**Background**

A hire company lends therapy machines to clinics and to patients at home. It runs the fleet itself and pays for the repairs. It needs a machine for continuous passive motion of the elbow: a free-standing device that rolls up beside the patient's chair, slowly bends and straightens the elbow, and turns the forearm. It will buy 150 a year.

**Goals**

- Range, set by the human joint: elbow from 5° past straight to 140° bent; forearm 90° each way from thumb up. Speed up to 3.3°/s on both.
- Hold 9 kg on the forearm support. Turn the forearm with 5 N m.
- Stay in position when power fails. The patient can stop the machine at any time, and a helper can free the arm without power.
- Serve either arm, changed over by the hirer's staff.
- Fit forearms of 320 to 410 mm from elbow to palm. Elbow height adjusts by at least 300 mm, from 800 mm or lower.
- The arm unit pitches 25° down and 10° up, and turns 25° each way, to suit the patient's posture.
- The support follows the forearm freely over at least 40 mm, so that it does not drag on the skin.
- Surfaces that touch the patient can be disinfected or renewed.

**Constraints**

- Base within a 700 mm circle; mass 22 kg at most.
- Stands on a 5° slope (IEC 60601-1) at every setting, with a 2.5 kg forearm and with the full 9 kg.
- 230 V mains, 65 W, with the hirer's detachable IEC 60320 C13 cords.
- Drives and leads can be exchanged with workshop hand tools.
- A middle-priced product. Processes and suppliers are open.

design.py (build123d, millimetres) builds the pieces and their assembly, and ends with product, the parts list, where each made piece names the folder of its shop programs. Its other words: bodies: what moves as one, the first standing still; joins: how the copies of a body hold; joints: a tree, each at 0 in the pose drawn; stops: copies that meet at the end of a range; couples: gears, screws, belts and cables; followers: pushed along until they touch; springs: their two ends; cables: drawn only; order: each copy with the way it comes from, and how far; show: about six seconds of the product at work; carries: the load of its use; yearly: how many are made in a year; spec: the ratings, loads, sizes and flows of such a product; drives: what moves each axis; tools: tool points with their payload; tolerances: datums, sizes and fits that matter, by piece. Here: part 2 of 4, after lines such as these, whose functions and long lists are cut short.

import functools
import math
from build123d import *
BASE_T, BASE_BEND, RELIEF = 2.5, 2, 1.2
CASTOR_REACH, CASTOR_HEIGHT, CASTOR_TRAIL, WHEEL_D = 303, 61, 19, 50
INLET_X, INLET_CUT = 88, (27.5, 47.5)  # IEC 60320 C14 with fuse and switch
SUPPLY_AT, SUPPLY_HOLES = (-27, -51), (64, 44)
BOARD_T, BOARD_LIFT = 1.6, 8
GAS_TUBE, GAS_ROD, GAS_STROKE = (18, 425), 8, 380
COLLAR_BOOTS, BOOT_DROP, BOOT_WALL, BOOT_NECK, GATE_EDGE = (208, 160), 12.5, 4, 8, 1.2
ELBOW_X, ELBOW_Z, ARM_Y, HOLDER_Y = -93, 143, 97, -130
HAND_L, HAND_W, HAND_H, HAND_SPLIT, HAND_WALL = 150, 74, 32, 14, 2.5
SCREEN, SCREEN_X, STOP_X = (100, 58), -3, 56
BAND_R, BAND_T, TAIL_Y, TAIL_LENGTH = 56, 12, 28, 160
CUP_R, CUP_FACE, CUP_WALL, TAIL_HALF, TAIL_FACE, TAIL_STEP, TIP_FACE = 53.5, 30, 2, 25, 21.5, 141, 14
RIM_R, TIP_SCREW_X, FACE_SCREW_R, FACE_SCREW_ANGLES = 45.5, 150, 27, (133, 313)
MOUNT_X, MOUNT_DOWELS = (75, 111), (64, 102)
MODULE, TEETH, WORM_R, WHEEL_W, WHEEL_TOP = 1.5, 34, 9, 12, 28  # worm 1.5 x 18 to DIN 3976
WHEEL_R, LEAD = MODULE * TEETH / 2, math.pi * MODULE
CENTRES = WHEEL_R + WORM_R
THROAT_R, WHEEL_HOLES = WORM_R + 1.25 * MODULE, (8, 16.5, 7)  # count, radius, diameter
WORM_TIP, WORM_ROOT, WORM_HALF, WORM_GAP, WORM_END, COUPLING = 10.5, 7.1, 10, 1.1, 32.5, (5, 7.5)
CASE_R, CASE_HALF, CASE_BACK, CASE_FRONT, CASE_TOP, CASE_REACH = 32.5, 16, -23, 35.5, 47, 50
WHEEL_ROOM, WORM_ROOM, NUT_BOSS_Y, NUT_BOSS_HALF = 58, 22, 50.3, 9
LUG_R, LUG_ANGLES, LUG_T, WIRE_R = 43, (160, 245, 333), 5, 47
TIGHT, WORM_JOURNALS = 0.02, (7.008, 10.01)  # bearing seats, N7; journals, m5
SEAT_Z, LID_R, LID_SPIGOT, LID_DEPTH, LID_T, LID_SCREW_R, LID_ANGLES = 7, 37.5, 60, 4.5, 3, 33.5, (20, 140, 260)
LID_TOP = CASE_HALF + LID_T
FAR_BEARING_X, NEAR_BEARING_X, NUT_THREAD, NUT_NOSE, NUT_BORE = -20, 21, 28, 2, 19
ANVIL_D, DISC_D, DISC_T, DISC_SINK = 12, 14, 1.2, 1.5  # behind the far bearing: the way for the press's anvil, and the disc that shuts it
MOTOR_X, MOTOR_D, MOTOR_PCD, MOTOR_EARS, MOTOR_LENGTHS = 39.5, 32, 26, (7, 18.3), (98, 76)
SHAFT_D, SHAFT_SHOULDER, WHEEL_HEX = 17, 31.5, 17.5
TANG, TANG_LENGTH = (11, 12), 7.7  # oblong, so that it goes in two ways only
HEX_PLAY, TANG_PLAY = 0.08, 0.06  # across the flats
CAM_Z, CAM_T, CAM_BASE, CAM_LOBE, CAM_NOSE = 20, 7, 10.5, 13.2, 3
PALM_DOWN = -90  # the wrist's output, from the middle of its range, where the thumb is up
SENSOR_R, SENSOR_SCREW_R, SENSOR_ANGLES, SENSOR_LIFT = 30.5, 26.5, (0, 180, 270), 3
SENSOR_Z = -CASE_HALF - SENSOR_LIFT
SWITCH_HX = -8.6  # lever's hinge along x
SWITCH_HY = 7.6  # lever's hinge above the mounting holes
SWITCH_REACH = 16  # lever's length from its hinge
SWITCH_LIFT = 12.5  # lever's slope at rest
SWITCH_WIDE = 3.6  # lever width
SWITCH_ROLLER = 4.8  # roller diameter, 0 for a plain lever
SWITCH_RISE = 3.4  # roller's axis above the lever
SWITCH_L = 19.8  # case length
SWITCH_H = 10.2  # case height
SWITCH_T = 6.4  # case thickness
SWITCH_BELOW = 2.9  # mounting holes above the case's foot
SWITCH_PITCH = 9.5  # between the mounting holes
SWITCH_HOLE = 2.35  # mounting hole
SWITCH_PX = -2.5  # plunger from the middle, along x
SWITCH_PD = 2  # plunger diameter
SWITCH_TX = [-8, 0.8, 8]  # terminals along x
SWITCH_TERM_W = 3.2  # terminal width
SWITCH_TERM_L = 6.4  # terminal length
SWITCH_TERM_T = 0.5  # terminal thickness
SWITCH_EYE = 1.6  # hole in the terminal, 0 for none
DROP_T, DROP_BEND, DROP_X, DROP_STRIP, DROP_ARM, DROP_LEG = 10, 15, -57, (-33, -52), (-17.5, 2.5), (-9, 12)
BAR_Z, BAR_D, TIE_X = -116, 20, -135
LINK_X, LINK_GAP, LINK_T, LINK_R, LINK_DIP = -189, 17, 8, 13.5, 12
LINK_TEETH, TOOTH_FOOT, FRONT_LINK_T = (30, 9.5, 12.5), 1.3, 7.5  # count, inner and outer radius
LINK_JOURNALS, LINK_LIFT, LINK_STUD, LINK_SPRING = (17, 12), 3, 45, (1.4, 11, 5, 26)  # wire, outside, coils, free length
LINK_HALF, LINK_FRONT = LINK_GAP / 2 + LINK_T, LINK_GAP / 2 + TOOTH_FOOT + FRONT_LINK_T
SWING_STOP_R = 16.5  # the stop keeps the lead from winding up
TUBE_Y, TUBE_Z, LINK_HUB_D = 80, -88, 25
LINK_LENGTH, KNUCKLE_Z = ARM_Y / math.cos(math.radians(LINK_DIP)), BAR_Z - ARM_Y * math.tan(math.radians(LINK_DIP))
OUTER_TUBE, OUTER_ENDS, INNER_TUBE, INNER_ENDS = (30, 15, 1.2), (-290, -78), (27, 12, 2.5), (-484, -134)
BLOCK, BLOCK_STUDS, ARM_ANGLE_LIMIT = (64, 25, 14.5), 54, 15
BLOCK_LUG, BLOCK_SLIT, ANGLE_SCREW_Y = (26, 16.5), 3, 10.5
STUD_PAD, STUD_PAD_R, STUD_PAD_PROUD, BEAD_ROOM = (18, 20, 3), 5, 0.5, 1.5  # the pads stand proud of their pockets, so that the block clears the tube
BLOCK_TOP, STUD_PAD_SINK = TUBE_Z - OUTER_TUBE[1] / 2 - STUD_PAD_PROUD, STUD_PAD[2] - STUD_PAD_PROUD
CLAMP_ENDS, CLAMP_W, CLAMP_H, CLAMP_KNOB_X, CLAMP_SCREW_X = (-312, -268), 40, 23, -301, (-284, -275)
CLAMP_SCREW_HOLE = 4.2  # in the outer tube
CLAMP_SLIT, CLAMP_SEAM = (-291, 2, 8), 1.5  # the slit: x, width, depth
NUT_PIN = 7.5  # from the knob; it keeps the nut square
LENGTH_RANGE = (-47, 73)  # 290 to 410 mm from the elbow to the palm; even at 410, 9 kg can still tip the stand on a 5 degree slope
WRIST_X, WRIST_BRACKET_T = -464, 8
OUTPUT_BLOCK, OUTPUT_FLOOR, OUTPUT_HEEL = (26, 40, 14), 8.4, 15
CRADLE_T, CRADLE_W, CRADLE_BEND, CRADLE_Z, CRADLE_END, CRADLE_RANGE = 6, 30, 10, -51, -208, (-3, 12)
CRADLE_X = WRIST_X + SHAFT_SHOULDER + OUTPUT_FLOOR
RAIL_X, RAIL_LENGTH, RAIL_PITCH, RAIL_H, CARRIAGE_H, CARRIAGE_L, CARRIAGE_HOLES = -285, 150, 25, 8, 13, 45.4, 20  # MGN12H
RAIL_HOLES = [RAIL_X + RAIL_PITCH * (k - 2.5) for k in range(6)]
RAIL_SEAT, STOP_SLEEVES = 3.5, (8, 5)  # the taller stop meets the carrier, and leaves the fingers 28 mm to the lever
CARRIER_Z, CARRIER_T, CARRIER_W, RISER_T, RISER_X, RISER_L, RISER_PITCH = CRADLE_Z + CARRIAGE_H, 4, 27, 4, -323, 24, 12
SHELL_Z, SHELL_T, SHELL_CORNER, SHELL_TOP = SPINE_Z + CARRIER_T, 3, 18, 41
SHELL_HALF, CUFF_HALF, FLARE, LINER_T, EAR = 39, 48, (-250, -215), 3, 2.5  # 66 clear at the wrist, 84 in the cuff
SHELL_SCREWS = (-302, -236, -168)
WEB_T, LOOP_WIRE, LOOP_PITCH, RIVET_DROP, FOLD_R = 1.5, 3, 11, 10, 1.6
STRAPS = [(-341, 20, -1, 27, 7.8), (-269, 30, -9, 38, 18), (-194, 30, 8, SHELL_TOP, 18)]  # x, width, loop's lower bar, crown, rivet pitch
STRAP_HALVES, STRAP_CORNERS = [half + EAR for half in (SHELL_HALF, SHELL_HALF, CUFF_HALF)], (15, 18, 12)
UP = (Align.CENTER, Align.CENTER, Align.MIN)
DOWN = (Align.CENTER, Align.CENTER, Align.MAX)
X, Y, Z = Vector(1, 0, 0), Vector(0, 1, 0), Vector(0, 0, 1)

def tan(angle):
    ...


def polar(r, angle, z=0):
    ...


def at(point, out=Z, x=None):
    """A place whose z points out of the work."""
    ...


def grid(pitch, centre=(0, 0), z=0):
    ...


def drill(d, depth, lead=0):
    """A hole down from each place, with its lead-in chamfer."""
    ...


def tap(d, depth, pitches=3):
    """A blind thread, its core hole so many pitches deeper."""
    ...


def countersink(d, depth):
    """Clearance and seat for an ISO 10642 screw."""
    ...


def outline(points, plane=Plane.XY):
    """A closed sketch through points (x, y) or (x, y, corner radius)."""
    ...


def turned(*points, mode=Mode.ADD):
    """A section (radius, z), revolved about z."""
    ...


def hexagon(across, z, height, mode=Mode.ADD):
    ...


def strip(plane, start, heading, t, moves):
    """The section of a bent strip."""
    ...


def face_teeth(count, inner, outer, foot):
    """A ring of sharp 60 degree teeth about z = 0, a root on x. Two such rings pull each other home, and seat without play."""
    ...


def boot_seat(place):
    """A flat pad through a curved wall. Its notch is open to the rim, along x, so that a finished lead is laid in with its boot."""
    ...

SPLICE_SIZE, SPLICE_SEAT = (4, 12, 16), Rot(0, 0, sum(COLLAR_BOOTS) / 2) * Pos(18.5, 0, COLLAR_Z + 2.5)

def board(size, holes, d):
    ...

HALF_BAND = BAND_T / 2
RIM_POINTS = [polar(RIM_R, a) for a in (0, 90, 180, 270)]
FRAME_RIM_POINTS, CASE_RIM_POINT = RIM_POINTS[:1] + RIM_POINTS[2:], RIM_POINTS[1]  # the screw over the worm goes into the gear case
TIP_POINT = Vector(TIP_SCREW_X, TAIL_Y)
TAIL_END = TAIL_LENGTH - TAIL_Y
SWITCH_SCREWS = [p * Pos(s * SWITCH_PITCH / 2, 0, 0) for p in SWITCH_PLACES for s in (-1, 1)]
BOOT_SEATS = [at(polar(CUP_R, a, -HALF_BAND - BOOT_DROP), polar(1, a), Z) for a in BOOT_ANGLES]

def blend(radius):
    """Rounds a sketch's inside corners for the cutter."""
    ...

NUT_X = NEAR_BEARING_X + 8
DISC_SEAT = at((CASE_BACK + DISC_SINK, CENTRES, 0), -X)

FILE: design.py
def make_gear_case():
    """Closed by its lid, two sealed bearings, a sealing disc and the gearmotor, and packed for life with 15 g of polyglycol worm gear grease, NLGI 1."""
    with BuildSketch() as plan:
        add(outline([(CASE_BACK, 0), (CASE_FRONT, 0), (CASE_FRONT, CASE_REACH + 1), (CASE_BACK, CASE_REACH + 1)]))
        Circle(CASE_REACH, mode=Mode.INTERSECT)
        fillet(plan.vertices().sort_by_distance((CASE_BACK, CASE_TOP, 0))[0], 3)
        with Locations((CASE_R - 2, 0)):
            Rectangle(20, 14, align=(Align.MIN, Align.CENTER), mode=Mode.SUBTRACT)
        add(outline([(0, 7), (CASE_FRONT, 7), (CASE_FRONT, CASE_TOP), (0, CASE_TOP)]))
        Circle(CASE_R)
        with Locations(*[polar(LID_SCREW_R, a) for a in LID_ANGLES[1:]]):
            Circle(LID_R - LID_SCREW_R)
        blend(6.5)
    with BuildSketch() as boss:
        add(plan.sketch)
        add(outline([(4, 40), (CASE_FRONT, 40), (CASE_FRONT, NUT_BOSS_Y), (19, NUT_BOSS_Y, 6), (4, 46)]))
        blend(6.5)
    with BuildSketch(Plane.XY.offset(-HALF_BAND)) as lugs:
        add(plan.sketch)
        for a in LUG_ANGLES:
            SlotCenterPoint(polar(LUG_R - 8, a), polar(LUG_R, a), 10)
        blend(6.4)
    with BuildPart() as case:
        extrude(plan.sketch, CASE_HALF, both=True)
        extrude(boss.sketch, NUT_BOSS_HALF, both=True)
        extrude(lugs.sketch, -LUG_T)
        with Locations(*[polar(LUG_R, a, -HALF_BAND) for a in LUG_ANGLES]):
            drill(4.5, LUG_T)
        with Locations((0, 0, CASE_HALF)):
            drill(LID_SPIGOT, LID_DEPTH + 0.3, 0.3)
            drill(WHEEL_ROOM, CASE_HALF + SEAT_Z)
            drill(25, 2 * CASE_HALF)
        with Locations((0, 0, -SEAT_Z)):
            drill(30 - TIGHT, 7, 0.5)  # 6903-2RS
        with Locations(at((CASE_FRONT, CENTRES, 0), X)):
            tap(NUT_THREAD, CASE_FRONT - NUT_X - NUT_NOSE + 1.5, 1.5)
            drill(26, CASE_FRONT - NEAR_BEARING_X + 0.5)  # 7000 A, free to slide
            drill(WORM_ROOM, CASE_FRONT - FAR_BEARING_X - 6)
            drill(19 - TIGHT, CASE_FRONT - FAR_BEARING_X)  # 707 A
            drill(ANVIL_D, CASE_FRONT - CASE_BACK)  # an anvil backs the inner ring while the worm is pressed in
        with Locations(DISC_SEAT):
            Cylinder(DISC_D / 2, DISC_D / 2, align=UP, mode=Mode.SUBTRACT)  # DIN 470
        with Locations(*[at((CASE_FRONT, CENTRES - MOTOR_EARS[1], s * MOTOR_EARS[0]), X) for s in (-1, 1)]):
            tap(3, 6.8)
        with Locations(*[polar(LID_SCREW_R, a, CASE_HALF) for a in LID_ANGLES]):
            tap(3, 6)
        with Locations(*[at(CASE_RIM_POINT + Z * s * CASE_HALF, Z * s) for s in (-1, 1)]):
            tap(3, 6.8)
        with Locations(*[at(polar(SENSOR_SCREW_R, a, -CASE_HALF), -Z) for a in SENSOR_ANGLES]):
            tap(3, 6.2)
    return case.part


def make_case_lid():
    spigot, seat, low = LID_SPIGOT / 2 - 0.02, (35 - TIGHT) / 2, CASE_HALF - LID_DEPTH
    with BuildPart() as lid:
        turned((seat + 0.5, SEAT_Z), (seat + 3, SEAT_Z), (seat + 3, low), (spigot - 0.5, low), (spigot, low + 0.5), (spigot, CASE_HALF), (LID_R - 0.2, CASE_HALF), (LID_R - 0.2, LID_TOP), (14.5, LID_TOP),
               (14.5, SEAT_Z + 10), (seat, SEAT_Z + 10), (seat, SEAT_Z + 0.5))  # 6003-2RS
        with Locations(*[polar(LID_SCREW_R, a, LID_TOP) for a in LID_ANGLES]):
            countersink(3, LID_T)
        with Locations(*[polar(FACE_SCREW_R, a, LID_TOP) for a in FACE_SCREW_ANGLES]):
            tap(3, 4.2)
        with Locations(*SWITCH_SCREWS):
            tap(2, 4.5)
    return lid.part


MOTOR_PLATE_T = MOTOR_X - CASE_FRONT
PLATE_POINTS = [Vector(s * MOTOR_EARS[0], MOTOR_EARS[1], MOTOR_PLATE_T) for s in (-1, 1)]
MOTOR_POINTS = [polar(MOTOR_PCD / 2, a) for a in (45, 135, 225, 315)]


def make_motor_plate():
    with BuildPart() as plate:
        extrude(outline([(-15.5, -15.5, 8), (15.5, -15.5, 8), (15.5, 22, 8), (-15.5, 22, 8)]), MOTOR_PLATE_T, dir=Z)
        Cylinder(NUT_BORE / 2 - 0.02, 2, align=DOWN)  # pilots in the worm nut
        with Locations((0, 0, MOTOR_PLATE_T)):
            drill(16, MOTOR_PLATE_T + 2)  # gearmotor's boss
        with Locations(*[at(p, -Z) for p in MOTOR_POINTS]):
            Cylinder(5.5, 2, align=UP, mode=Mode.SUBTRACT)  # room for the countersink
            countersink(3, MOTOR_PLATE_T)
        with Locations(*PLATE_POINTS):
            drill(3.4, MOTOR_PLATE_T)
    return plate.part


NUT_LENGTH = CASE_FRONT - NUT_X - 0.3


def make_worm_nut():
    """M28 x 1. Run in on the near bearing's outer ring until the worm has no end play; it takes the thrust."""
    with BuildPart() as nut:
        turned((NUT_BORE / 2 + 1, 0), (12.9, 0), (12.9, NUT_NOSE), (NUT_THREAD / 2, NUT_NOSE), (NUT_THREAD / 2, NUT_LENGTH), (NUT_BORE / 2, NUT_LENGTH), (NUT_BORE / 2, 1))
        with Locations(*[(0, s * 11.5, NUT_LENGTH) for s in (-1, 1)]):
            drill(2, 3)  # pin spanner
    return nut.part


def worm_blank():
    far, neck, (small, large) = FAR_BEARING_X, WORM_ROOT - 0.2, [d / 2 for d in WORM_JOURNALS]
    with BuildPart() as blank:
        turned((0, far), (3, far), (small, far + 0.5), (small, far + 6), (5.2, far + 6), (neck, -WORM_HALF - 2), (WORM_TIP, -WORM_HALF), (WORM_TIP, WORM_HALF),
               (neck, WORM_HALF + 2), (neck, NEAR_BEARING_X), (large, NEAR_BEARING_X), (large, WORM_END - 0.5), (4.5, WORM_END), (0, WORM_END))
        with Locations((0, 0, WORM_END)):
            drill(COUPLING[0], COUPLING[1] + 2.5)
    return blank.part


def make_worm():
    flank, start = (WORM_TIP + 0.2 - WORM_ROOT) * tan(20) + WORM_GAP / 2, -2.75 * LEAD
    groove = outline([(WORM_ROOT, start - WORM_GAP / 2), (WORM_TIP + 0.2, start - flank), (WORM_TIP + 0.2, start + flank), (WORM_ROOT, start + WORM_GAP / 2)], Plane.XZ)
    turn = Solid.sweep(groove.face(), Edge.make_helix(LEAD, LEAD, WORM_R, center=(0, 0, start)), is_frenet=True)
    with BuildPart() as worm:
        add(worm_blank())
        for k in range(6):
            add(Pos(0, 0, k * LEAD) * turn, mode=Mode.SUBTRACT)
        hexagon(COUPLING[0] + 0.08, WORM_END, -COUPLING[1], Mode.SUBTRACT)  # slides on the gearmotor's shaft, which so takes no thrust
    return worm.part


def wheel_root(z):
    """The teeth's roots draw back round the worm, z from the wheel's middle."""
    return CENTRES - math.sqrt(THROAT_R ** 2 - z ** 2)


def flank_angle(r, z, side):
    """How far round the hob, which is the worm with longer teeth, clears one flank as it rolls on the pitch circle."""
    swept = []
    for k in range(200):
        y = wheel_root(z) + (r - wheel_root(z)) * k / 200
        hob = LEAD / 4 - (math.hypot(CENTRES - y, z) - WORM_R) * tan(20) + side * LEAD * math.atan2(z, CENTRES - y) / math.tau
        swept.append(hob / WHEEL_R + abs(math.acos(y / r) - math.sqrt(r * r - y * y) / WHEEL_R))
    return side * math.degrees(max(swept))


def tooth_gap(z):
    radii = [wheel_root(z) + 0.01 + (WHEEL_TOP + 0.3 - wheel_root(z)) * (k / 8) ** 1.5 for k in range(9)]
    rise, fall = [[polar(r, 180 / TEETH + flank_angle(r, z, s), z) for r in radii] for s in (-1, 1)]
    return Wire([Edge.make_spline(rise), Edge.make_line(rise[-1], fall[-1]), Edge.make_spline(fall[::-1]), Edge.make_line(fall[0], rise[0])])


def make_worm_wheel():
    """A gear maker's wheel, hobbed to suit the worm, so that it bears along lines: by ISO 14521, 350 MPa with a forearm in the splint and 510 at the limit of 50 N m."""
    count, radius, d = WHEEL_HOLES
    gap = Solid.make_loft([tooth_gap(k * (WHEEL_W / 4 + 0.05)) for k in range(-2, 3)])
    with BuildPart() as wheel:
        Cylinder(WHEEL_TOP, WHEEL_W)
        Torus(CENTRES, WORM_R - MODULE, mode=Mode.SUBTRACT)
        Cylinder(10.55, SEAT_Z, align=DOWN)
        with Locations((0, 0, WHEEL_W / 2)):
            drill(WHEEL_HEX, WHEEL_W / 2 + SEAT_Z, 0.5)
        with PolarLocations(0, TEETH):
            add(gap, mode=Mode.SUBTRACT)
        hexagon(WHEEL_HEX + HEX_PLAY, -SEAT_Z, WHEEL_W / 2 + SEAT_Z, Mode.SUBTRACT)
        with PolarLocations(radius, count):
            Hole(d / 2)
    return wheel.part


SHAFT_END, SHAFT_TAIL, HEX_START = SHAFT_SHOULDER + TANG_LENGTH, SENSOR_Z - 5, 0.3 - SEAT_Z
TANG_HOLE = [side + TANG_PLAY for side in TANG]


def make_output_shaft():
    r, back = SHAFT_D / 2, -SEAT_Z - 7
    with BuildPart() as shaft:
        turned((0, SHAFT_TAIL), (1.7, SHAFT_TAIL), (2, SHAFT_TAIL + 0.3), (2, back), (r - 0.5, back), (r, back + 0.5), (r, WHEEL_W / 2), (10.5, WHEEL_W / 2), (10.5, SEAT_Z), (r, SEAT_Z),
               (r, CAM_Z - 0.2), (r - 0.2, CAM_Z), (8, CAM_Z), (8, SHAFT_END - 1), (7, SHAFT_END), (0, SHAFT_END))
        with BuildSketch(Plane.XY.offset(SHAFT_SHOULDER)):
            Circle(r + 1)
            Rectangle(*TANG, mode=Mode.SUBTRACT)
        extrude(amount=TANG_LENGTH, mode=Mode.SUBTRACT)
        with Locations((7, 0, CAM_Z)):  # flat for the cam
            Box(3, SHAFT_D, SHAFT_END, align=(Align.MIN, Align.CENTER, Align.MIN), mode=Mode.SUBTRACT)
        with Locations((1.5, 0, SENSOR_Z)):  # flat for the potentiometer
            Box(3, 6, 6, align=(Align.MIN, Align.CENTER, Align.MAX), mode=Mode.SUBTRACT)
        hexagon(WHEEL_HEX, HEX_START, WHEEL_W / 2 - HEX_START)
        with Locations((0, 0, SHAFT_END)):
            tap(6, 14)
    return shaft.part


def cam(middle, half):
    """One lobe with tangent flanks. It trips a limit switch 3 degrees past each end of the range, and its top leaves the roller half way from there to its stop."""
    flank = math.degrees(math.acos(CAM_BASE / CAM_LOBE))
    with BuildPart() as part:
        with BuildSketch() as plan:
            Circle(CAM_BASE)
            with BuildLine():
                top = CenterArc((0, 0), CAM_LOBE, middle - half, 2 * half)
                Polyline(top @ 1, polar(CAM_BASE, middle + half + flank), (0, 0), polar(CAM_BASE, middle - half - flank), top @ 0)
            make_face()
            fillet([v for v in plan.vertices() if Vector(v).length > CAM_LOBE - 0.01], CAM_NOSE)
        extrude(amount=CAM_T)
        with BuildSketch() as bore:
            Circle(7.95)
            with Locations((7, 0)):
                Rectangle(4, 20, align=(Align.MIN, Align.CENTER), mode=Mode.SUBTRACT)
        extrude(amount=CAM_T, mode=Mode.SUBTRACT)
    return part.part


def make_elbow_cam():
    return cam(165.5, 43.5)


def make_wrist_cam():
    return cam(98, 26)


def make_sensor_board():
    with BuildPart() as plate:
        with BuildSketch():
            Circle(SENSOR_R)
            Circle(2.5, mode=Mode.SUBTRACT)
            with Locations(*[polar(SENSOR_SCREW_R, -a) for a in SENSOR_ANGLES]):
                Circle(1.6, mode=Mode.SUBTRACT)
        extrude(amount=BOARD_T)
    return plate.part


@functools.cache
def cover_body(wall):
    """A cup and its tail, or the room inside them."""
    low = HALF_BAND - bool(wall)
    with BuildPart() as tail:
        with BuildSketch(Plane.XY.offset(low)):
            with Locations((TAIL_END / 2 + 8, TAIL_Y)):
                SlotCenterToCenter(TAIL_END - 16, 2 * (TAIL_HALF - wall))
        extrude(amount=TAIL_FACE - wall - low)
        fillet(tail.edges().group_by(Axis.Z)[-1], 14 - wall)
        step = [(TAIL_STEP - 3, 30), (TAIL_STEP - 3, 0), (170, 0), (170, 30)] if wall else [(TAIL_STEP - 3, 27), (TAIL_STEP + 2, TIP_FACE, 3), (170, TIP_FACE), (170, 27)]
        extrude(outline(step, Plane.XZ), 2 * BAND_R, both=True, mode=Mode.SUBTRACT)
    with BuildPart() as body:
        turned((0, low), (CUP_R - wall, low), (CUP_R - 1.5 - wall, CUP_FACE - wall, 5 - wall), (0, CUP_FACE - wall))
        add(tail.part)
    return body.part


RIM_SEAT, TIP_SEAT, FACE_SEAT = CUP_FACE - 4, TIP_FACE - 3, LID_TOP + 6.8


@functools.cache
def cover():
    with BuildPart() as shell:
        add(cover_body(0))
        add(cover_body(CUP_WALL), mode=Mode.SUBTRACT)
        for points, foot in ((FRAME_RIM_POINTS, HALF_BAND), ([CASE_RIM_POINT], CASE_HALF)):
            with Locations(*[p + Z * foot for p in points]):
                Cylinder(3.7, RIM_SEAT - foot, align=UP)
        with Locations(*[p + Z * (RIM_SEAT - 2) for p in RIM_POINTS]):
            Cylinder(4.6, 4.5, align=UP)
        for points, seat, dimple in ((RIM_POINTS, RIM_SEAT, 1.8), ([TIP_POINT], TIP_SEAT, 0)):
            with Locations(*[p + Z * CUP_FACE for p in points]):
                drill(3.4, CUP_FACE)
                drill(6.4, CUP_FACE - seat, dimple)
    return shell.part


def make_front_cover():
    with BuildPart() as shell:
        add(cover())
        with Locations(*[polar(FACE_SCREW_R, a, CUP_FACE) for a in FACE_SCREW_ANGLES]):
            Cylinder(4.3, CUP_FACE - LID_TOP, align=DOWN)
            drill(3.4, CUP_FACE)
            drill(6, CUP_FACE - FACE_SEAT)
        with Locations((0, 0, CUP_FACE)):
            drill(SHAFT_D, CUP_WALL, 0.5)
    return shell.part


def rear_cover(seats):
    with BuildPart() as shell:
        add(cover().mirror(Plane.XY))
        for place in seats:
            boot_seat(place)
    return shell.part


def make_elbow_rear_cover():
    return rear_cover(BOOT_SEATS)


def make_wrist_rear_cover():
    return rear_cover(BOOT_SEATS[:1])


# ---------------------------------------------------------------- forearm

def make_drop_bracket():
    """All the elbow's torque twists its strip, so its inside corners are well rounded."""
    (top, low), (front, back), (near, far) = DROP_STRIP, DROP_ARM, DROP_LEG
    face, bend_x = -SHAFT_SHOULDER, DROP_X + DROP_T + DROP_BEND
    with BuildPart() as bracket:
        with BuildSketch(Plane.XZ.offset(SHAFT_SHOULDER)) as arm:
            Circle(-front)
            add(outline([(front, 0), (back, 0), (back, low, 12), (bend_x, low), (bend_x, top), (front, top, 6)]))
            fillet(arm.vertices().sort_by_distance((back, front, 0))[0], 6)
            Rectangle(*TANG_HOLE, mode=Mode.SUBTRACT)
        extrude(amount=DROP_T)
        extrude(strip(Plane.XY.offset(low), (bend_x, face), 180, DROP_T, [(-90, DROP_BEND)]), top - low, dir=Z)
        with BuildSketch(Plane.YZ.offset(DROP_X)):
            add(outline([(face + DROP_BEND, top), (face + DROP_BEND, low), (near, low, 7), (near, BAR_Z), (far, BAR_Z), (far, top - 4, 3), (-8, top - 4, 8)]))
            with Locations((0, BAR_Z)):
                Circle(13)
                Circle(7.1, mode=Mode.SUBTRACT)
        extrude(amount=DROP_T)
    return bracket.part


BAR_LENGTH = DROP_X - LINK_X - LINK_HALF - 0.5


def make_bar():
    r, end, journal = BAR_D / 2, BAR_LENGTH + LINK_HALF + LINK_FRONT + 1, LINK_JOURNALS[1] / 2 - 0.02
    with BuildPart() as bar:
        turned((0, 1 - DROP_T), (6.5, 1 - DROP_T), (7, 1.5 - DROP_T), (7, 0), (r, 0), (r, BAR_LENGTH - 1), (r - 1, BAR_LENGTH), (journal, BAR_LENGTH), (journal, end - 0.5), (journal - 0.5, end), (0, end))
        with Locations(at((r, 0, DROP_X - LINK_X), X)):
            drill(4, BAR_D)
    return bar.part


HUB_BACK, HUB_FACE = -LINK_HALF - 0.5, LINK_GAP / 2 - TOOTH_FOOT


def link_hub():
    """It turns in the rear link, and is clamped between that and the front link's teeth."""
    r, journal = LINK_HUB_D / 2, LINK_JOURNALS[0] / 2 - 0.03
    turned((0, HUB_BACK), (journal - 0.5, HUB_BACK), (journal, HUB_BACK + 0.5), (journal, -LINK_GAP / 2), (r - 0.5, -LINK_GAP / 2), (r, 0.5 - LINK_GAP / 2), (r, HUB_FACE), (0, HUB_FACE))
    with Locations((0, 0, LINK_GAP / 2)):
        add(face_teeth(*LINK_TEETH, TOOTH_FOOT))


def make_bar_hub():
    with BuildPart() as hub:
        link_hub()
        with Locations(at((0, 0, HUB_BACK), -Z)):
            drill(LINK_JOURNALS[1], 2 * LINK_HALF, 0.5)
        with Locations(at((LINK_HUB_D / 2, 0, 0), X)):
            drill(4, LINK_HUB_D)
    return hub.part


def make_knuckle_hub():
    journal, end = LINK_JOURNALS[1] / 2 - 0.02, LINK_FRONT + 0.5
    with BuildPart() as hub:
        link_hub()
        turned((0, HUB_FACE), (journal, HUB_FACE), (journal, end - 0.5), (journal - 0.5, end), (0, end))
        Hole(2)
        with Locations(at((LINK_HUB_D / 2, 0, 0), X)):
            drill(12, LINK_HUB_D)
    return hub.part


def link_plate(t, seat, hole, pin):
    with BuildSketch() as plan:
        SlotCenterToCenter(LINK_LENGTH, 2 * LINK_R)
        Circle(hole / 2, mode=Mode.SUBTRACT)
        with Locations((SWING_STOP_R - LINK_LENGTH / 2, 0)):
            Circle(pin / 2, mode=Mode.SUBTRACT)
        with GridLocations(LINK_LENGTH, 0, 2, 1):
            Circle(seat / 2, mode=Mode.SUBTRACT)
    extrude(plan.sketch, t)


def make_front_link():
    """Its teeth hold both hubs, in steps of 12 degrees; a spring lifts it clear when the screw is undone."""
    with BuildPart() as link:
        link_plate(FRONT_LINK_T, LINK_JOURNALS[1] + 0.1, 6.6, 4.6)
        with Locations(*[at((s * LINK_LENGTH / 2, 0, -TOOTH_FOOT), -Z, X) for s in (-1, 1)]):
            add(face_teeth(*LINK_TEETH, TOOTH_FOOT))
    return link.part


def make_rear_link():
    with BuildPart() as link:
        link_plate(LINK_T, LINK_JOURNALS[0], 6, 4)
    return link.part


def make_link_spring():
    wire, outside, _, _ = LINK_SPRING
    return make_ring(outside - 2 * wire, outside, LINK_GAP + TOOTH_FOOT)


PIN_SEAT = BLOCK_TOP - BLOCK[2] - KNUCKLE_Z
CROSS_PIN_DEPTH, BLOCK_Y = 4, TUBE_Y - ARM_Y
PIN_CROSS = PIN_SEAT + BLOCK[2] - CROSS_PIN_DEPTH


def make_pivot_pin():
    root, top = LINK_HUB_D / 2, PIN_SEAT + BLOCK[2] - 0.5
    with BuildPart() as pin:
        turned((0, -10.5), (5.5, -10.5), (5.99, -10), (5.99, root), (7.5, root), (7.5, PIN_SEAT), (5.98, PIN_SEAT), (5.98, top - 0.5), (5.5, top), (0, top))
        with Locations(at((0, 6, PIN_CROSS), Y), at((6, 0, 0), X)):
            drill(4, 12)
    return pin.part


def make_pivot_block():
    """Its lug puts the pivot under the forearm's axis, so that the machine is the same for either arm. The lug is slit, and clamps the pin."""
    near, far = BLOCK_Y - BLOCK[1] / 2, BLOCK_Y + BLOCK[1] / 2
    side = [(BLOCK[0] / 2, near, 3), (BLOCK[0] / 2, far, 3), (BLOCK_LUG[0] / 2, far, 6.5), (BLOCK_LUG[0] / 2, BLOCK_LUG[1], 1)]
    with BuildPart() as block:
        extrude(outline([*side, *[(-x, y, r) for x, y, r in side[::-1]]]), BLOCK[2], dir=-Z)
        with BuildSketch() as fan:  # room for the cross pin's swing
            Circle(11.3)
            add(outline([(-2.1, 0), (-2.1 - 15 * tan(ARM_ANGLE_LIMIT), -15), (2.1 + 15 * tan(ARM_ANGLE_LIMIT), -15), (2.1, 0)]), mode=Mode.INTERSECT)
            fillet([v for v in fan.vertices() if v.Y < -5], 1.6)
        extrude(amount=-CROSS_PIN_DEPTH - 2.1, mode=Mode.SUBTRACT)
        drill(12, BLOCK[2])
        Box(BLOCK_SLIT, BLOCK_LUG[1], BLOCK[2], align=(Align.CENTER, Align.MIN, Align.MAX), mode=Mode.SUBTRACT)
        with BuildSketch():  # pockets for the stud pads and their beads
            with Locations(*[(s * BLOCK[0] / 2, BLOCK_Y) for s in (-1, 1)]):
                RectangleRounded(2 * (STUD_PAD[0] + BEAD_ROOM), STUD_PAD[1] + 2 * BEAD_ROOM, STUD_PAD_R + BEAD_ROOM)
        extrude(amount=-STUD_PAD_SINK, mode=Mode.SUBTRACT)
        with Locations(*[(s * BLOCK_STUDS / 2, BLOCK_Y, -STUD_PAD_SINK) for s in (-1, 1)]):
            drill(5.5, BLOCK[2])
            drill(8, 1.5)
        with Locations(at((BLOCK_LUG[0] / 2, ANGLE_SCREW_Y, -BLOCK[2] / 2), X)):
            drill(6, BLOCK_LUG[0])
            drill(6.6, BLOCK_LUG[0] / 2)
        with Locations(at((0, near, -CROSS_PIN_DEPTH), -Y)):
            drill(4.6, -near - 6)  # the cross pin's way in
    return block.part


def oval_tube(size, ends):
    with BuildSketch(Plane.YZ.offset(ends[0])) as section:
        SlotOverall(*size[:2])
        SlotOverall(size[0] - 2 * size[2], size[1] - 2 * size[2], mode=Mode.SUBTRACT)
    extrude(section.sketch, ends[1] - ends[0])


def make_outer_tube():
    """The length clamp is bonded onto its end with epoxy. Two set screws, set flush in the same epoxy, stand in its wall as pegs and press on nothing."""
    with BuildPart() as tube:
        oval_tube(OUTER_TUBE, OUTER_ENDS)
        with Locations(*[(x, 0, OUTER_TUBE[1] / 2) for x in CLAMP_SCREW_X]):
            drill(CLAMP_SCREW_HOLE, OUTER_TUBE[2])
    return tube.part


def make_stud_pad():
    """TIG-welded all round under the outer tube. It carries a stud, and leads its pull into the tube's flanks."""
    with BuildPart() as pad:
        with BuildSketch():
            RectangleRounded(*STUD_PAD[:2], STUD_PAD_R)
        extrude(amount=STUD_PAD[2])
    return pad.part


def make_inner_tube():
    with BuildPart() as tube:
        oval_tube(INNER_TUBE, INNER_ENDS)
        start, end = CLAMP_KNOB_X + LENGTH_RANGE[0] - NUT_PIN - 1.5, CLAMP_KNOB_X + LENGTH_RANGE[1] + 3
        with BuildSketch():  # the knob's stud and the nut's pin run in this slot
            with Locations(((start + end) / 2, 0)):
                SlotOverall(end - start, 6.4)
        extrude(amount=-INNER_TUBE[1], mode=Mode.SUBTRACT)
    return tube.part


def make_length_clamp():
    with BuildPart() as clamp:
        with BuildSketch(Plane.YZ.offset(CLAMP_ENDS[0])):
            RectangleRounded(CLAMP_W, CLAMP_H, 3)
            with Locations((0, 0.15)):  # the nut draws the tube down onto the floor
                SlotOverall(INNER_TUBE[0] + 0.3, INNER_TUBE[1] + 0.3, mode=Mode.SUBTRACT)
        extrude(amount=CLAMP_ENDS[1] - CLAMP_ENDS[0])
        with BuildSketch(Plane.YZ.offset(OUTER_ENDS[0])):
            SlotOverall(OUTER_TUBE[0] + 0.2, OUTER_TUBE[1] + 0.2)
        extrude(amount=CLAMP_W, mode=Mode.SUBTRACT)
        with Locations(at((CLAMP_KNOB_X, 0, -CLAMP_H / 2), -Z)):
            drill(6.6, CLAMP_H / 2)
        with Locations(at((CLAMP_KNOB_X - NUT_PIN, 0, -CLAMP_H / 2), -Z)):
            drill(3, CLAMP_H / 2)
        with Locations(*[(x, 0, CLAMP_H / 2) for x in CLAMP_SCREW_X]):
            drill(4, CLAMP_H / 2)
        with Locations((CLAMP_SLIT[0], 0, -CLAMP_H / 2)):
            Box(CLAMP_SLIT[1], CLAMP_W, CLAMP_SLIT[2], align=UP, mode=Mode.SUBTRACT)
        with Locations(at((sum(CLAMP_ENDS) / 2, -CLAMP_W / 2, 0), -Y, X)):
            Box(CLAMP_ENDS[1] - CLAMP_ENDS[0], CLAMP_SEAM, CLAMP_SEAM, align=DOWN, mode=Mode.SUBTRACT)
    return clamp.part


def make_clamp_nut():
    with BuildPart() as nut:
        with BuildSketch():
            RectangleRounded(28, 14, 2)
            Circle(3, mode=Mode.SUBTRACT)
            with Locations((-NUT_PIN, 0)):
                Circle(1.75, mode=Mode.SUBTRACT)
        extrude(amount=6)
    return nut.part


def make_wrist_bracket():
    """In the drive's own coordinates."""
    with BuildPart() as bracket:
        with BuildSketch():
            add(outline([(BAND_R + 2, 0), (BAND_R + 2, -WRIST_BRACKET_T, 3), (MOUNT_X[1] + 6, -WRIST_BRACKET_T, 1), (MOUNT_X[1] + 6, 0)]))
            with Locations((-TUBE_Z, TUBE_Y - ARM_Y)):
                SlotOverall(INNER_TUBE[0] + 0.1, INNER_TUBE[1] + 0.1, rotation=90, mode=Mode.SUBTRACT)
        extrude(amount=HALF_BAND, both=True)
        with Locations(*[at((x, 0, 0), Y) for x in MOUNT_X]):
            drill(5.5, WRIST_BRACKET_T)
        with Locations(*[at((x, 0, 0), Y) for x in MOUNT_DOWELS]):
            drill(5, WRIST_BRACKET_T)  # reamed together with the frame: the dowels carry the cradle's moment
    return bracket.part

def make_output_block():
    """Its heel backs the splint bracket, so that the arm's weight pries less on the lever's stud. For the other arm it goes onto the shaft half a turn round."""
    with BuildPart() as block:
        with BuildSketch():
            with Locations((OUTPUT_HEEL / 2, 0)):
                RectangleRounded(OUTPUT_BLOCK[0] + OUTPUT_HEEL, OUTPUT_BLOCK[1], 2)
            Rectangle(*TANG_HOLE, rotation=PALM_DOWN, mode=Mode.SUBTRACT)
        extrude(amount=OUTPUT_BLOCK[2])
        with Locations((0, 0, OUTPUT_FLOOR)):
            Box(3 * OUTPUT_BLOCK[0], CRADLE_W + 0.3, CRADLE_T, align=UP, mode=Mode.SUBTRACT)
    return block.part


def make_splint_bracket():
    top, corner = 13, CRADLE_T + CRADLE_BEND
    with BuildPart() as bracket:
        moves = [top - CRADLE_Z - CRADLE_BEND, (90, CRADLE_BEND), CRADLE_END - CRADLE_X - corner]
        extrude(strip(Plane.XZ, (CRADLE_X, top), -90, CRADLE_T, moves), CRADLE_W / 2, both=True)
        fillet(bracket.edges().filter_by(Axis.Z).group_by(Axis.X)[-1] + bracket.edges().filter_by(Axis.X).group_by(Axis.Z)[-1], 3)
        with BuildSketch(Plane.YZ.offset(CRADLE_X)):
            with Locations((0, -sum(CRADLE_RANGE) / 2)):
                SlotOverall(CRADLE_RANGE[1] - CRADLE_RANGE[0] + 6, 6.4, rotation=90)
        extrude(amount=CRADLE_T, mode=Mode.SUBTRACT)
        with Locations(*[(x, 0, CRADLE_Z) for x in RAIL_HOLES]):
            drill(3, CRADLE_T)
    return bracket.part


RISER_SCREWS = [RISER_X - RISER_PITCH / 2, RISER_X + RISER_PITCH / 2]


def flat_bar(start, end, t):
    with BuildSketch() as plan:
        with Locations(((start + end) / 2, 0)):
            RectangleRounded(end - start, CARRIER_W + 1, 3)
    extrude(plan.sketch, t)


def make_carrier():
    with BuildPart() as carrier:
        flat_bar(RISER_X - RISER_L / 2, RAIL_X + 16, CARRIER_T)
        with Locations(*grid((CARRIAGE_HOLES, CARRIAGE_HOLES), (RAIL_X, 0), CARRIER_T)):
            drill(3.4, CARRIER_T)
            drill(6, 1.2)
        with Locations(*[(x, 0, CARRIER_T) for x in RISER_SCREWS]):
            drill(4, CARRIER_T)
    return carrier.part


def make_riser():
    with BuildPart() as riser:
        flat_bar(RISER_X - RISER_L / 2, RISER_X + RISER_L / 2, RISER_T)
        with Locations(*[(x, 0, RISER_T) for x in RISER_SCREWS]):
            drill(4.5, RISER_T)
    return riser.part


def make_spine():
    with BuildPart() as spine:
        flat_bar(RISER_X - RISER_L / 2 - 2, SHELL_SCREWS[-1] + 6, CARRIER_T)
        with Locations(*[(x, 0, CARRIER_T) for x in RISER_SCREWS]):
            countersink(4, CARRIER_T)
        for x, d in zip(SHELL_SCREWS, (4, 4, 4.5)):
            with Locations((x, 0, CARRIER_T)):
                drill(d, CARRIER_T)
    return spine.part


def rivet_points(side):
    return [Vector(x + s * pitch / 2, side * half, bar - RIVET_DROP) for (x, _, bar, _, pitch), half in zip(STRAPS, STRAP_HALVES) for s in (-1, 1)]


def channel(inset):
    """The splint's outside or inside: open at the top, and flared from the wrist to the cuff."""
    sections = [outline([(inset - half, SHELL_Z + inset, SHELL_CORNER - inset), (half - inset, SHELL_Z + inset, SHELL_CORNER - inset), (half - inset, SHELL_TOP), (inset - half, SHELL_TOP)], Plane.YZ.offset(x))
                for x, half in ((-365, SHELL_HALF), (FLARE[0], SHELL_HALF), (FLARE[1], CUFF_HALF), (-135, CUFF_HALF))]
    return Solid.make_loft([section.wire() for section in sections], ruled=True)


def make_splint_shell():
    side = [(-359, SHELL_Z - 1), (-361, -2, 6), (-326, -2, 12), (-312, -10, 20), (-238, -10, 14), (-219, 24, 14), (-178, 36, 40), (-142, 35, 12), (-161, SHELL_Z - 1)]
    with BuildPart() as shell:
        add(channel(0))
        add(channel(SHELL_T), mode=Mode.SUBTRACT)
        extrude(outline(side, Plane.XZ), 2 * CUFF_HALF, both=True, mode=Mode.INTERSECT)
        for (x, width, bar, _, _), half in zip(STRAPS, STRAP_HALVES):  # flat ears, thick enough to sink the rivets' inner heads
            with Locations(*[(x, s * (half - (SHELL_T + EAR - 0.5) / 2), bar - RIVET_DROP + 0.75) for s in (-1, 1)]):
                Box(width, SHELL_T + EAR - 0.5, 14.5)
        with BuildSketch(Plane.XZ):  # the palm's rest
            with Locations((STRAPS[0][0], SHELL_Z + 1)):
                Ellipse(17, 21)
                Rectangle(40, 50, align=(Align.CENTER, Align.MAX), mode=Mode.SUBTRACT)
        extrude(amount=SHELL_HALF - SHELL_CORNER + 2, both=True)
        for s in (-1, 1):
            with Locations(*[at(p, Y * s) for p in rivet_points(s)]):
                drill(4.2, SHELL_T)
            with Locations(*[at(p - Y * s * SHELL_T, Y * s) for p in rivet_points(s)]):
                drill(7.4, 9 + EAR)
        with Locations(*[(x, 0, SHELL_Z + SHELL_T) for x in SHELL_SCREWS]):
            countersink(4, SHELL_T)
    return shell.part


def liner(half, start, stop, wall):
    """Closed-cell foam with a wipeable skin and a peel-off adhesive, renewed for each patient. It covers floor, walls and rivets."""
    bend = (90, SHELL_CORNER - SHELL_T - LINER_T)
    top = (SHELL_T - half, SHELL_Z + SHELL_CORNER + wall)
    extrude(strip(Plane.YZ.offset(start), top, -90, LINER_T, [wall, bend, 2 * (half - SHELL_CORNER), bend, wall]), stop - start, dir=X)


def make_splint_liner():
    with BuildPart() as pad:
        liner(SHELL_HALF, -322, FLARE[0] - 1, 1)
    return pad.part


def make_cuff_liner():
    start = FLARE[1] + 1
    side = [(start, SHELL_Z), (start, 25.5, 3), (-178, 36, 40), (-142, 35, 12), (-154.5, -6), (-160, -6), (-160, SHELL_Z)]
    with BuildPart() as pad:
        liner(CUFF_HALF, start - 1, -140, 50)
        extrude(outline(side, Plane.XZ), CUFF_HALF, both=True, mode=Mode.INTERSECT)
    return pad.part


def strap(k):
    """Riveted to the far wall, over the arm, down through the loop and back onto itself."""
    (_, width, bar, crown, pitch), half, r = STRAPS[k], STRAP_HALVES[k], STRAP_CORNERS[k]
    foot, loop = bar - RIVET_DROP - 6, bar + LOOP_PITCH
    moves = [crown - r - foot, (90, r), 2 * (half - r), (90, r), crown - r - loop, (-180, FOLD_R), crown - r - loop, (-90, r + WEB_T + 2 * FOLD_R), 24]
    with BuildPart() as band:
        extrude(strip(Plane.YZ, (half + WEB_T, foot), 90, WEB_T, moves), width / 2, both=True)
        with Locations(*[at((s * pitch / 2, half + WEB_T, bar - RIVET_DROP), Y) for s in (-1, 1)]):
            drill(4.2, WEB_T)
    return band.part


def make_hand_strap():
    return strap(0)


def make_wrist_strap():
    return strap(1)


def make_forearm_strap():
    return strap(2)


def loop_tab(k):
    """Folded round the loop's lower bar, which lies at the origin, and riveted through both layers."""
    _, width, _, _, pitch = STRAPS[k]
    moves = [RIVET_DROP + 6, (180, FOLD_R), WEB_T, (55, WEB_T), WEB_T, (-55, WEB_T), RIVET_DROP]
    with BuildPart() as tab:
        extrude(strip(Plane.YZ, (FOLD_R + WEB_T, -RIVET_DROP - 6), 90, WEB_T, moves), width / 2, both=True)
        with Locations(*[at((s * pitch / 2, FOLD_R + WEB_T, -RIVET_DROP), Y) for s in (-1, 1)]):
            drill(4.2, 3 * WEB_T)
    return tab.part


def make_narrow_tab():
    return loop_tab(0)


def make_wide_tab():
    return loop_tab(1)


# ---------------------------------------------------------------- bought parts

def shank(d, length):
    return [(0, -length), (0.4 * d, -length), (d / 2, 0.1 * d - length)]


@functools.cache
def make_screw(standard, d, length):
    r = d / 2
    with BuildPart() as screw:
        if standard == "ISO4762":
            head = {3: 2.75, 5: 4.25, 6: 5}[d]
            turned(*shank(d, length), (r, 0), (head, 0), (head, 0.9 * d), (head - 0.1 * d, d), (0, d))
            hexagon(0.82 * d, d, -0.55 * d, Mode.SUBTRACT)
        elif standard == "ISO10642":
            turned(*shank(d, length), (r, -0.62 * d), (1.12 * d, 0), (0, 0))
            hexagon(0.62 * d, 0, -0.44 * d, Mode.SUBTRACT)
        elif standard == "ISO4026":
            turned(*shank(d, length), (r, 0), (0, 0))
            hexagon(r, 0, -0.45 * d, Mode.SUBTRACT)
        else:  # button and pan heads
            head, high = (5.25 if d == 6 else 0.95 * d, 0.55 * d) if standard == "ISO7380" else (0.95 * d, 0.8 * d)
            turned(*shank(d, length), (r, 0), (head, 0), (head, 0.3 * high), (0.75 * head, 0.8 * high, 0.5 * high), (0.42 * head, high), (0, high))
            hexagon(0.6 * d, high, -0.6 * high, Mode.SUBTRACT)
    return screw.part


@functools.cache
def make_ring(bore, outside, height):
    """Washers, sleeves and bearing rings."""
    with BuildPart() as ring:
        Cylinder(outside / 2, height, align=UP)
        Hole(bore / 2)
    return ring.part


BEARINGS = {"6003": (17, 35, 10), "6903": (17, 30, 7), "7000": (10, 26, 8), "707": (7, 19, 6)}


def make_bearing(name, ring):
    d, outside, width = BEARINGS[name]
    parting = d + 0.32 * (outside - d)
    return make_ring(d, parting, width) if ring == "inner" else make_ring(parting + 0.5, outside, width)


@functools.cache
def make_dowel(d, length):
    with BuildPart() as dowel:
        Cylinder(d / 2, length, align=UP)
        chamfer(dowel.edges().filter_by(GeomType.CIRCLE), 0.12 * d)
    return dowel.part


@functools.cache
def make_spring_pin(d, length):
    """Drawn 0.02 into its drilled hole; free, it is 0.4 larger than the hole."""
    with BuildPart() as pin:
        Cylinder(d / 2 + 0.01, length, align=UP)
        chamfer(pin.edges().filter_by(GeomType.CIRCLE), 0.1 * d)
        Hole(0.3 * d)
        with Locations((0, -d / 2, 0)):
            Box(0.12 * d, d, length, align=UP, mode=Mode.SUBTRACT)
    return pin.part


def make_sealing_disc():
    """Sold domed. Pressed flat in its seat, it spreads and grips the wall."""
    with BuildPart() as disc:
        Cylinder(DISC_D / 2 + 0.03, DISC_T, align=UP)
        chamfer(disc.edges().sort_by(Axis.Z)[0], 0.3)
    return disc.part


def make_nut(d, across, height, dome=False):
    with BuildPart() as nut:
        hexagon(across, 0, height)
        if dome:
            turned((0, height), (across / 2 - 0.2, height), (across / 2 - 0.2, 2 * d, across / 2 - 0.4), (0, 2 * d))
        Cylinder(d / 2, 1.2 * d, align=UP, mode=Mode.SUBTRACT)
    return nut.part


def make_lock_nut():
    with BuildPart() as nut:
        hexagon(10, 0, 5.2)
        turned((0, 5.2), (4.7, 5.2), (4.7, 6.3), (4, 7), (0, 7))
        Hole(3)
    return nut.part


def make_weld_stud(d, length):
    with BuildPart() as stud:
        turned((0, 0), (d / 2 + 0.75, 0), (d / 2 + 0.75, 0.8), (d / 2, 0.8), (d / 2, length), (0, length))
    return stud.part


def make_board_stud():
    with BuildPart() as post:
        turned((0, 0), (3.25, 0), (3.25, 0.8), (2.5, 0.8), (2.5, BOARD_LIFT), (1.5, BOARD_LIFT), (1.5, 2), (0, 2))
    return post.part


def make_gas_tube():
    """From the shoulder of its stud."""
    r, length = GAS_TUBE[0] / 2, GAS_TUBE[1]
    with BuildPart() as tube:
        turned((0, 9), (2.5, 9), (3, 8.5), (3, 0), (r, 0, 2), (r, -length, 2), (GAS_ROD / 2 + 0.05, -length), (GAS_ROD / 2 + 0.05, -8), (0, -8))
    return tube.part


def make_gas_rod():
    """From the shoulder of its stud."""
    with BuildPart() as rod:
        turned(*shank(6, 10), (3, 0), (GAS_ROD / 2, 0), (GAS_ROD / 2, GAS_STROKE + 35), (0, GAS_STROKE + 35))
    return rod.part


def make_rivet(layers):
    grip = SHELL_T + layers * WEB_T
    with BuildPart() as rivet:
        turned((0, 2.4), (2.3, 2.4, 2), (3.5, 0), (2, 0), (2, -grip), (3.5, -grip), (2.3, -grip - 2.4, 2), (0, -grip - 2.4))
    return rivet.part


AXLE = Vector(CASTOR_TRAIL, 0, WHEEL_D / 2 - CASTOR_HEIGHT)


def make_castor_stem():
    with BuildPart() as stem:
        turned((0, -25.5), (4, -25.5), (4, 0), (5, 0), (5, 14), (4, 15), (0, 15))
        hexagon(16, 0, -3)
    return stem.part


def make_castor_hood():
    with BuildPart() as hood:
        with BuildSketch(Plane.XZ):
            with Locations((AXLE.X, AXLE.Z)):
                Circle(WHEEL_D / 2 + 3)
                Rectangle(150, 150, rotation=35, align=(Align.CENTER, Align.MAX), mode=Mode.SUBTRACT)
        extrude(amount=20, both=True)
        with Locations((0, 0, -3.2)):
            Cylinder(9, 25, align=DOWN)
        with Locations(AXLE + (19.5, 0, 21)):
            Box(13, 24, 3.5)  # brake lever
        with Locations(at(AXLE, Y)):
            Cylinder(15, 15)
        with Locations(*[at(AXLE + Y * s * 15.75, Y) for s in (-1, 1)]):
            Cylinder(WHEEL_D / 2 + 1, 16.5, mode=Mode.SUBTRACT)
        with Locations(at(AXLE, Y)):
            Cylinder(3, 40)
        drill(8.2, 25.7)
    return hood.part


def make_castor_wheel():
    with BuildPart() as wheel:
        turned((3.1, 7.8), (WHEEL_D / 2, 7.8, 4), (WHEEL_D / 2, 24, 4), (20, 24), (19, 23), (0, 24), (0, 20.1), (3.1, 20.1))
    return wheel.part


def make_inlet():
    w, h = INLET_CUT[0] - 0.2, INLET_CUT[1] - 0.2
    with BuildPart() as inlet:
        with BuildSketch():
            RectangleRounded(31, 51.5, 2)
        extrude(amount=3)
        with BuildSketch():
            RectangleRounded(w, h, 1.5)
        extrude(amount=-24)
        with Locations(*[(s * w / 2, 0, -BASE_T - 0.05) for s in (-1, 1)]):
            Box(1.2, 8, 3, align=DOWN)  # snaps
        with Locations((0, 13.5, 3)):
            Box(24.4, 16.6, 16, align=DOWN, mode=Mode.SUBTRACT)
        with Locations((0, -0.3, 3)):
            Box(22, 7, 0.5, align=DOWN, mode=Mode.SUBTRACT)  # fuse drawer
        with Locations((0, -14, 3)):
            Box(18, 11, 4, align=DOWN, mode=Mode.SUBTRACT)
        with Locations(*[(x, y, -24) for x, y in ((-7, -14), (7, -14), (0, 18))]):
            Box(4.8, 0.8, 7, align=DOWN)
    return inlet.part


def make_rocker():
    with BuildPart() as rocker:
        extrude(outline([(-8.8, -1), (8.8, -1), (8.8, 7), (0, 4.5), (-8.8, 4)], Plane.XZ), 5.3, both=True)
    return rocker.part


def make_mains_plug():
    with BuildPart() as plug:
        Box(24.4, 16.4, 15.5, align=DOWN)  # C13
        for z, size in ((0, (29, 19)), (12, (27, 19)), (28, (15, 14))):
            with BuildSketch(Plane.XY.offset(z)):
                RectangleRounded(*size, 4)
        loft(ruled=True)
        Cone(7, 4.5, 47, align=UP)
    return plug.part


def make_panel_socket():
    with BuildPart() as socket:
        turned((0, -15), (5, -15), (5, -11), (6, -11), (6, 0), (9, 0), (9, 3), (6, 3), (6, 13), (0, 13))
    return socket.part


def make_lead_plug():
    with BuildPart() as plug:
        turned((6, 4.2), (7.8, 4.2), (7.8, 15), (6.8, 16), (7.3, 17), (7.3, 33), (6.2, 35), (6.2, 38), (6.8, 39), (6.8, 46), (4, 50), (0, 50), (0, 13), (6, 13))
    return plug.part


def make_dust_cap():
    with BuildPart() as cap:
        extrude(strip(Plane.XZ, (7, 3), 0, 1, [5, (90, 9), 4]), 1.5, both=True)
        with Locations((0, 0, 3)):
            Cylinder(8.5, 1, align=UP)
            Hole(6)
        with Locations(at((21.5, 0, 23), X)):
            Cylinder(7.5, 8)
    return cap.part


def make_earth_tag():
    with BuildPart() as tag:
        with BuildSketch():
            SlotCenterPoint((3, 0), (6, 0), 8)
            Circle(2.15, mode=Mode.SUBTRACT)
        extrude(amount=0.8)
        with Locations(at((7, 0, 2), X)):
            Cylinder(2, 8, align=UP)
    return tag.part


def make_supply():
    with BuildPart() as supply:
        add(board((76, 51), SUPPLY_HOLES, 3.2))
        for x, size in ((0, (26, 28, 22)), (-20, (10, 26, 17)), (20, (10, 30, 19)), (-33, (7, 16, 10)), (33, (7, 12, 10))):
            with Locations((x, 0, BOARD_T)):
                Box(*size, align=UP)
    return supply.part


def make_plunger_body(d, pin, thread, across, high):
    with BuildPart() as body:
        Cylinder(d / 2, thread, align=DOWN)
        hexagon(across, 0, high)
        Hole(pin / 2 + 0.03)
    return body.part


def make_plunger(pin, reach, low, knob, high):
    r = knob / 2
    with BuildPart() as plunger:
        turned((0, -reach), (0.4 * pin, -reach), (pin / 2, 0.1 * pin - reach), (pin / 2, low), (0.6 * r, low), (0.55 * r, low + 0.45 * high, 3), (r, low + 0.7 * high, 1), (r, low + high, 2), (0, low + high))
    return plunger.part


def stud(d, length):
    turned(*shank(d, length), (d / 2, 0), (0, 0))


def make_round_knob():
    with BuildPart() as knob:
        turned((0, 0), (9, 0), (9, 2), (13.5, 2), (13.5, 13, 2), (0, 13))
        stud(6, 14)
    return knob.part


def make_wing_knob(d, length, span):
    high = 0.6 * span
    with BuildPart() as knob:
        Cone(1.25 * d, d, 0.85 * high, align=UP)
        extrude(outline([(-d, 1), (d, 1), (span / 2, 0.4 * high, 3), (span / 2, high, 3), (-span / 2, high, 3), (-span / 2, 0.4 * high, 3)], Plane.XZ), 0.55 * d, both=True)
        stud(d, length)
    return knob.part


def make_clamping_lever(d, length, reach, hub, high, tip):
    with BuildPart() as lever:
        for x, z, w, h in ((0, 0.72 * high, 0.62, 0.45), (0.6 * reach, tip - 0.4 * hub, 0.5, 0.36), (0.85 * reach, tip - 0.28 * hub, 0.75, 0.52), (reach, tip - 0.18 * hub, 0.45, 0.3)):
            with BuildSketch(Plane((x, 0, z), x_dir=Y, z_dir=X)):
                Ellipse(w * hub / 2, h * hub / 2)
        loft()
        turned((0, 0), (0.4 * hub, 0), (0.4 * hub, 0.2 * high), (hub / 2, 0.2 * high), (0.46 * hub, high, 1.5), (0, high))
        turned((0.26 * hub, high - 1), (0.3 * hub, high - 1), (0.3 * hub, high + 1), (0.26 * hub, high + 1), mode=Mode.SUBTRACT)  # round the head of its centre screw
        hexagon(d / 2, high, -d / 3, Mode.SUBTRACT)
        stud(d, length)
    return lever.part


def make_boot():
    with BuildPart() as boot:
        turned((2.5, -BOOT_WALL - 2), (3.8, -BOOT_WALL - 2), (4.6, -BOOT_WALL), (4, -BOOT_WALL), (4, 0), (5.5, 0), (5.5, 2.5), (4.5, 3.5), (3.6, 18), (2.5, 18))
    return boot.part


def make_splice():
    with BuildPart() as splice:
        Box(*SPLICE_SIZE, align=UP)
    return splice.part


def make_screen():
    with BuildPart() as screen:
        Box(*SCREEN, 1.1, align=UP)
        Box(SCREEN[0] - 8, SCREEN[1] - 6, 4, align=DOWN)
    return screen.part


def make_stop_key():
    with BuildPart() as key:
        turned((0, -13), (5.8, -13), (6.6, -HAND_WALL - 0.05), (6, -HAND_WALL - 0.05), (6, 0), (7, 0), (6.8, 0.6), (0, 1))
    return key.part


def make_gearmotor(length):
    r = MOTOR_D / 2
    with BuildPart() as motor:
        turned((3.05, 2), (7.98, 2), (7.98, 0), (r, 0), (r, -43), (r - 0.5, -43), (r - 0.5, 12 - length), (r - 1, 12 - length), (r - 1, -length, 2), (0, -length), (0, -8), (3.05, -8))
        with Locations(*MOTOR_POINTS):
            drill(3, 6)
    return motor.part


def make_gearmotor_shaft():
    with BuildPart() as shaft:
        turned((0, -7.9), (2.99, -7.9), (2.99, 5), (0, 5))
        hexagon(COUPLING[0], 5, 8.5)
    return shaft.part


def make_switch_case():
    top = SWITCH_H - SWITCH_BELOW
    with BuildPart() as case:
        with Locations((0, top - SWITCH_H / 2, SWITCH_T / 2)):
            Box(SWITCH_L, SWITCH_H, SWITCH_T)
        chamfer(case.edges().filter_by(Axis.Z), 0.4)
        with Locations((-SWITCH_PITCH / 2, 0, SWITCH_T / 2), (SWITCH_PITCH / 2, 0, SWITCH_T / 2)):
            Cylinder(SWITCH_HOLE / 2, SWITCH_T, mode=Mode.SUBTRACT)
        with Locations((SWITCH_PX, top - 1.4, SWITCH_T / 2)):
            Box(SWITCH_PD + 0.9, 2.8, SWITCH_PD + 0.1, mode=Mode.SUBTRACT)  # the plunger's guide
        with Locations((SWITCH_HX, SWITCH_HY, SWITCH_T / 2)):
            Cylinder(0.65, SWITCH_WIDE + 0.2, mode=Mode.SUBTRACT)  # groove for the lever's hinge
        with BuildSketch(Plane.XY.offset(SWITCH_T - 1.2)):
            with Locations((0, top - SWITCH_H / 2)):
                Rectangle(SWITCH_L, SWITCH_H)
                Rectangle(SWITCH_L - 0.4, SWITCH_H - 0.4, mode=Mode.SUBTRACT)
        extrude(amount=0.15, mode=Mode.SUBTRACT)  # joint of case and cover
    return case.part


def make_switch_lever():
    under = (SWITCH_PX - SWITCH_HX) * math.tan(math.radians(SWITCH_LIFT)) + SWITCH_HY  # the lever's height over the plunger
    foot = SWITCH_H - SWITCH_BELOW - 1
    with BuildPart() as lever:
        with Locations(Location((SWITCH_HX, SWITCH_HY, SWITCH_T / 2), (0, 0, SWITCH_LIFT))):
            Cylinder(0.6, SWITCH_WIDE)  # rolled end, the hinge
            with Locations((SWITCH_REACH / 2, 0, 0)):
                Box(SWITCH_REACH, 0.3, SWITCH_WIDE)
            if SWITCH_ROLLER:
                with Locations((SWITCH_REACH, SWITCH_RISE / 2 + 0.3, SWITCH_WIDE / 2 - 0.15), (SWITCH_REACH, SWITCH_RISE / 2 + 0.3, 0.15 - SWITCH_WIDE / 2)):
                    Box(2, SWITCH_RISE + 0.9, 0.3)  # ears
                with Locations((SWITCH_REACH, SWITCH_RISE, 0)):
                    Cylinder(SWITCH_ROLLER / 2, SWITCH_WIDE - 0.6)
                    Cylinder(0.6, SWITCH_WIDE + 0.4)
        with Locations(Location((SWITCH_PX, (under - 0.1 + foot) / 2, SWITCH_T / 2), (90, 0, 0))):
            Cylinder(SWITCH_PD / 2, under - 0.1 - foot)  # the plunger, which follows the lever
    return lever.part


def make_switch_terminals():
    with BuildPart() as tabs:
        with Locations(*[(x, -SWITCH_BELOW - SWITCH_TERM_L / 2, SWITCH_T / 2) for x in SWITCH_TX]):
            Box(SWITCH_TERM_T, SWITCH_TERM_L, SWITCH_TERM_W)
        if SWITCH_EYE:
            with Locations(*[Location((x, -SWITCH_BELOW - SWITCH_TERM_L + 2.2, SWITCH_T / 2), (0, 90, 0)) for x in SWITCH_TX]):
                Cylinder(SWITCH_EYE / 2, 2, mode=Mode.SUBTRACT)
    return tabs.part


def make_potentiometer():
    with BuildPart() as body:
        Box(11, 12, 2.2, align=UP)
        Hole(3.1)
    return body.part


def make_potentiometer_rotor():
    with BuildPart() as rotor:
        with BuildSketch():
            Circle(3)
            with BuildSketch(mode=Mode.SUBTRACT):
                Circle(2.02)
                with Locations((1.52, 0)):
                    Rectangle(2, 5, align=(Align.MIN, Align.CENTER), mode=Mode.SUBTRACT)
        extrude(amount=2.1)
    return rotor.part


def make_tube_plug(tube):
    with BuildPart() as plug:
        with BuildSketch(Plane.YZ):
            SlotOverall(tube[0] + 0.6, tube[1] + 0.6)
        extrude(amount=-3.5)
        fillet(plug.edges().group_by(Axis.X)[0], 2)
        with BuildSketch(Plane.YZ):
            SlotOverall(tube[0] - 2 * tube[2], tube[1] - 2 * tube[2])
        extrude(amount=8)
    return plug.part


def rail_section(play):
    w, n, h = 6 + play, 5 + play, RAIL_H
    half = [(w, -play), (w, 0.45 * h), (n, 0.58 * h), (n, 0.68 * h), (w, 0.8 * h), (w, h + play)]
    return outline([*half, *[(-y, z) for y, z in half[::-1]]], Plane.YZ)


def make_rail():
    with BuildPart() as rail:
        extrude(rail_section(0), RAIL_LENGTH / 2, both=True)
        with Locations(*[(x - RAIL_X, 0, RAIL_H) for x in RAIL_HOLES]):
            drill(3.5, RAIL_H)
            drill(6, RAIL_H - RAIL_SEAT)
    return rail.part


def make_carriage():
    with BuildPart() as carriage:
        with Locations((0, 0, 3)):
            Box(32.4, 27, CARRIAGE_H - 3, align=UP)
            Box(CARRIAGE_L - 4, 26, CARRIAGE_H - 3.5, align=UP)  # end caps
            Box(CARRIAGE_L, 25, CARRIAGE_H - 4, align=UP)  # seals
        with Locations(*[at((i * CARRIAGE_L / 2, j * 9, RAIL_H), X * i) for i in (-1, 1) for j in (-1, 1)]):
            Cylinder(1.6, 1.2, align=UP)  # their screws
        extrude(rail_section(0.15), CARRIAGE_L, both=True, mode=Mode.SUBTRACT)
        with Locations(*grid((CARRIAGE_HOLES, CARRIAGE_HOLES), z=CARRIAGE_H)):
            drill(3, 3.7)
    return carriage.part


def make_loop(width):
    with BuildPart() as loop:
        with BuildSketch(Plane.XZ) as centre:
            with Locations((0, LOOP_PITCH / 2)):
                RectangleRounded(width + LOOP_WIRE + 1.5, LOOP_PITCH, 2.5)
        with BuildSketch(Plane.YZ):
            Circle(LOOP_WIRE / 2)
        sweep(sections=loop.pending_faces[-1], path=centre.sketch.wire())
    return loop.part
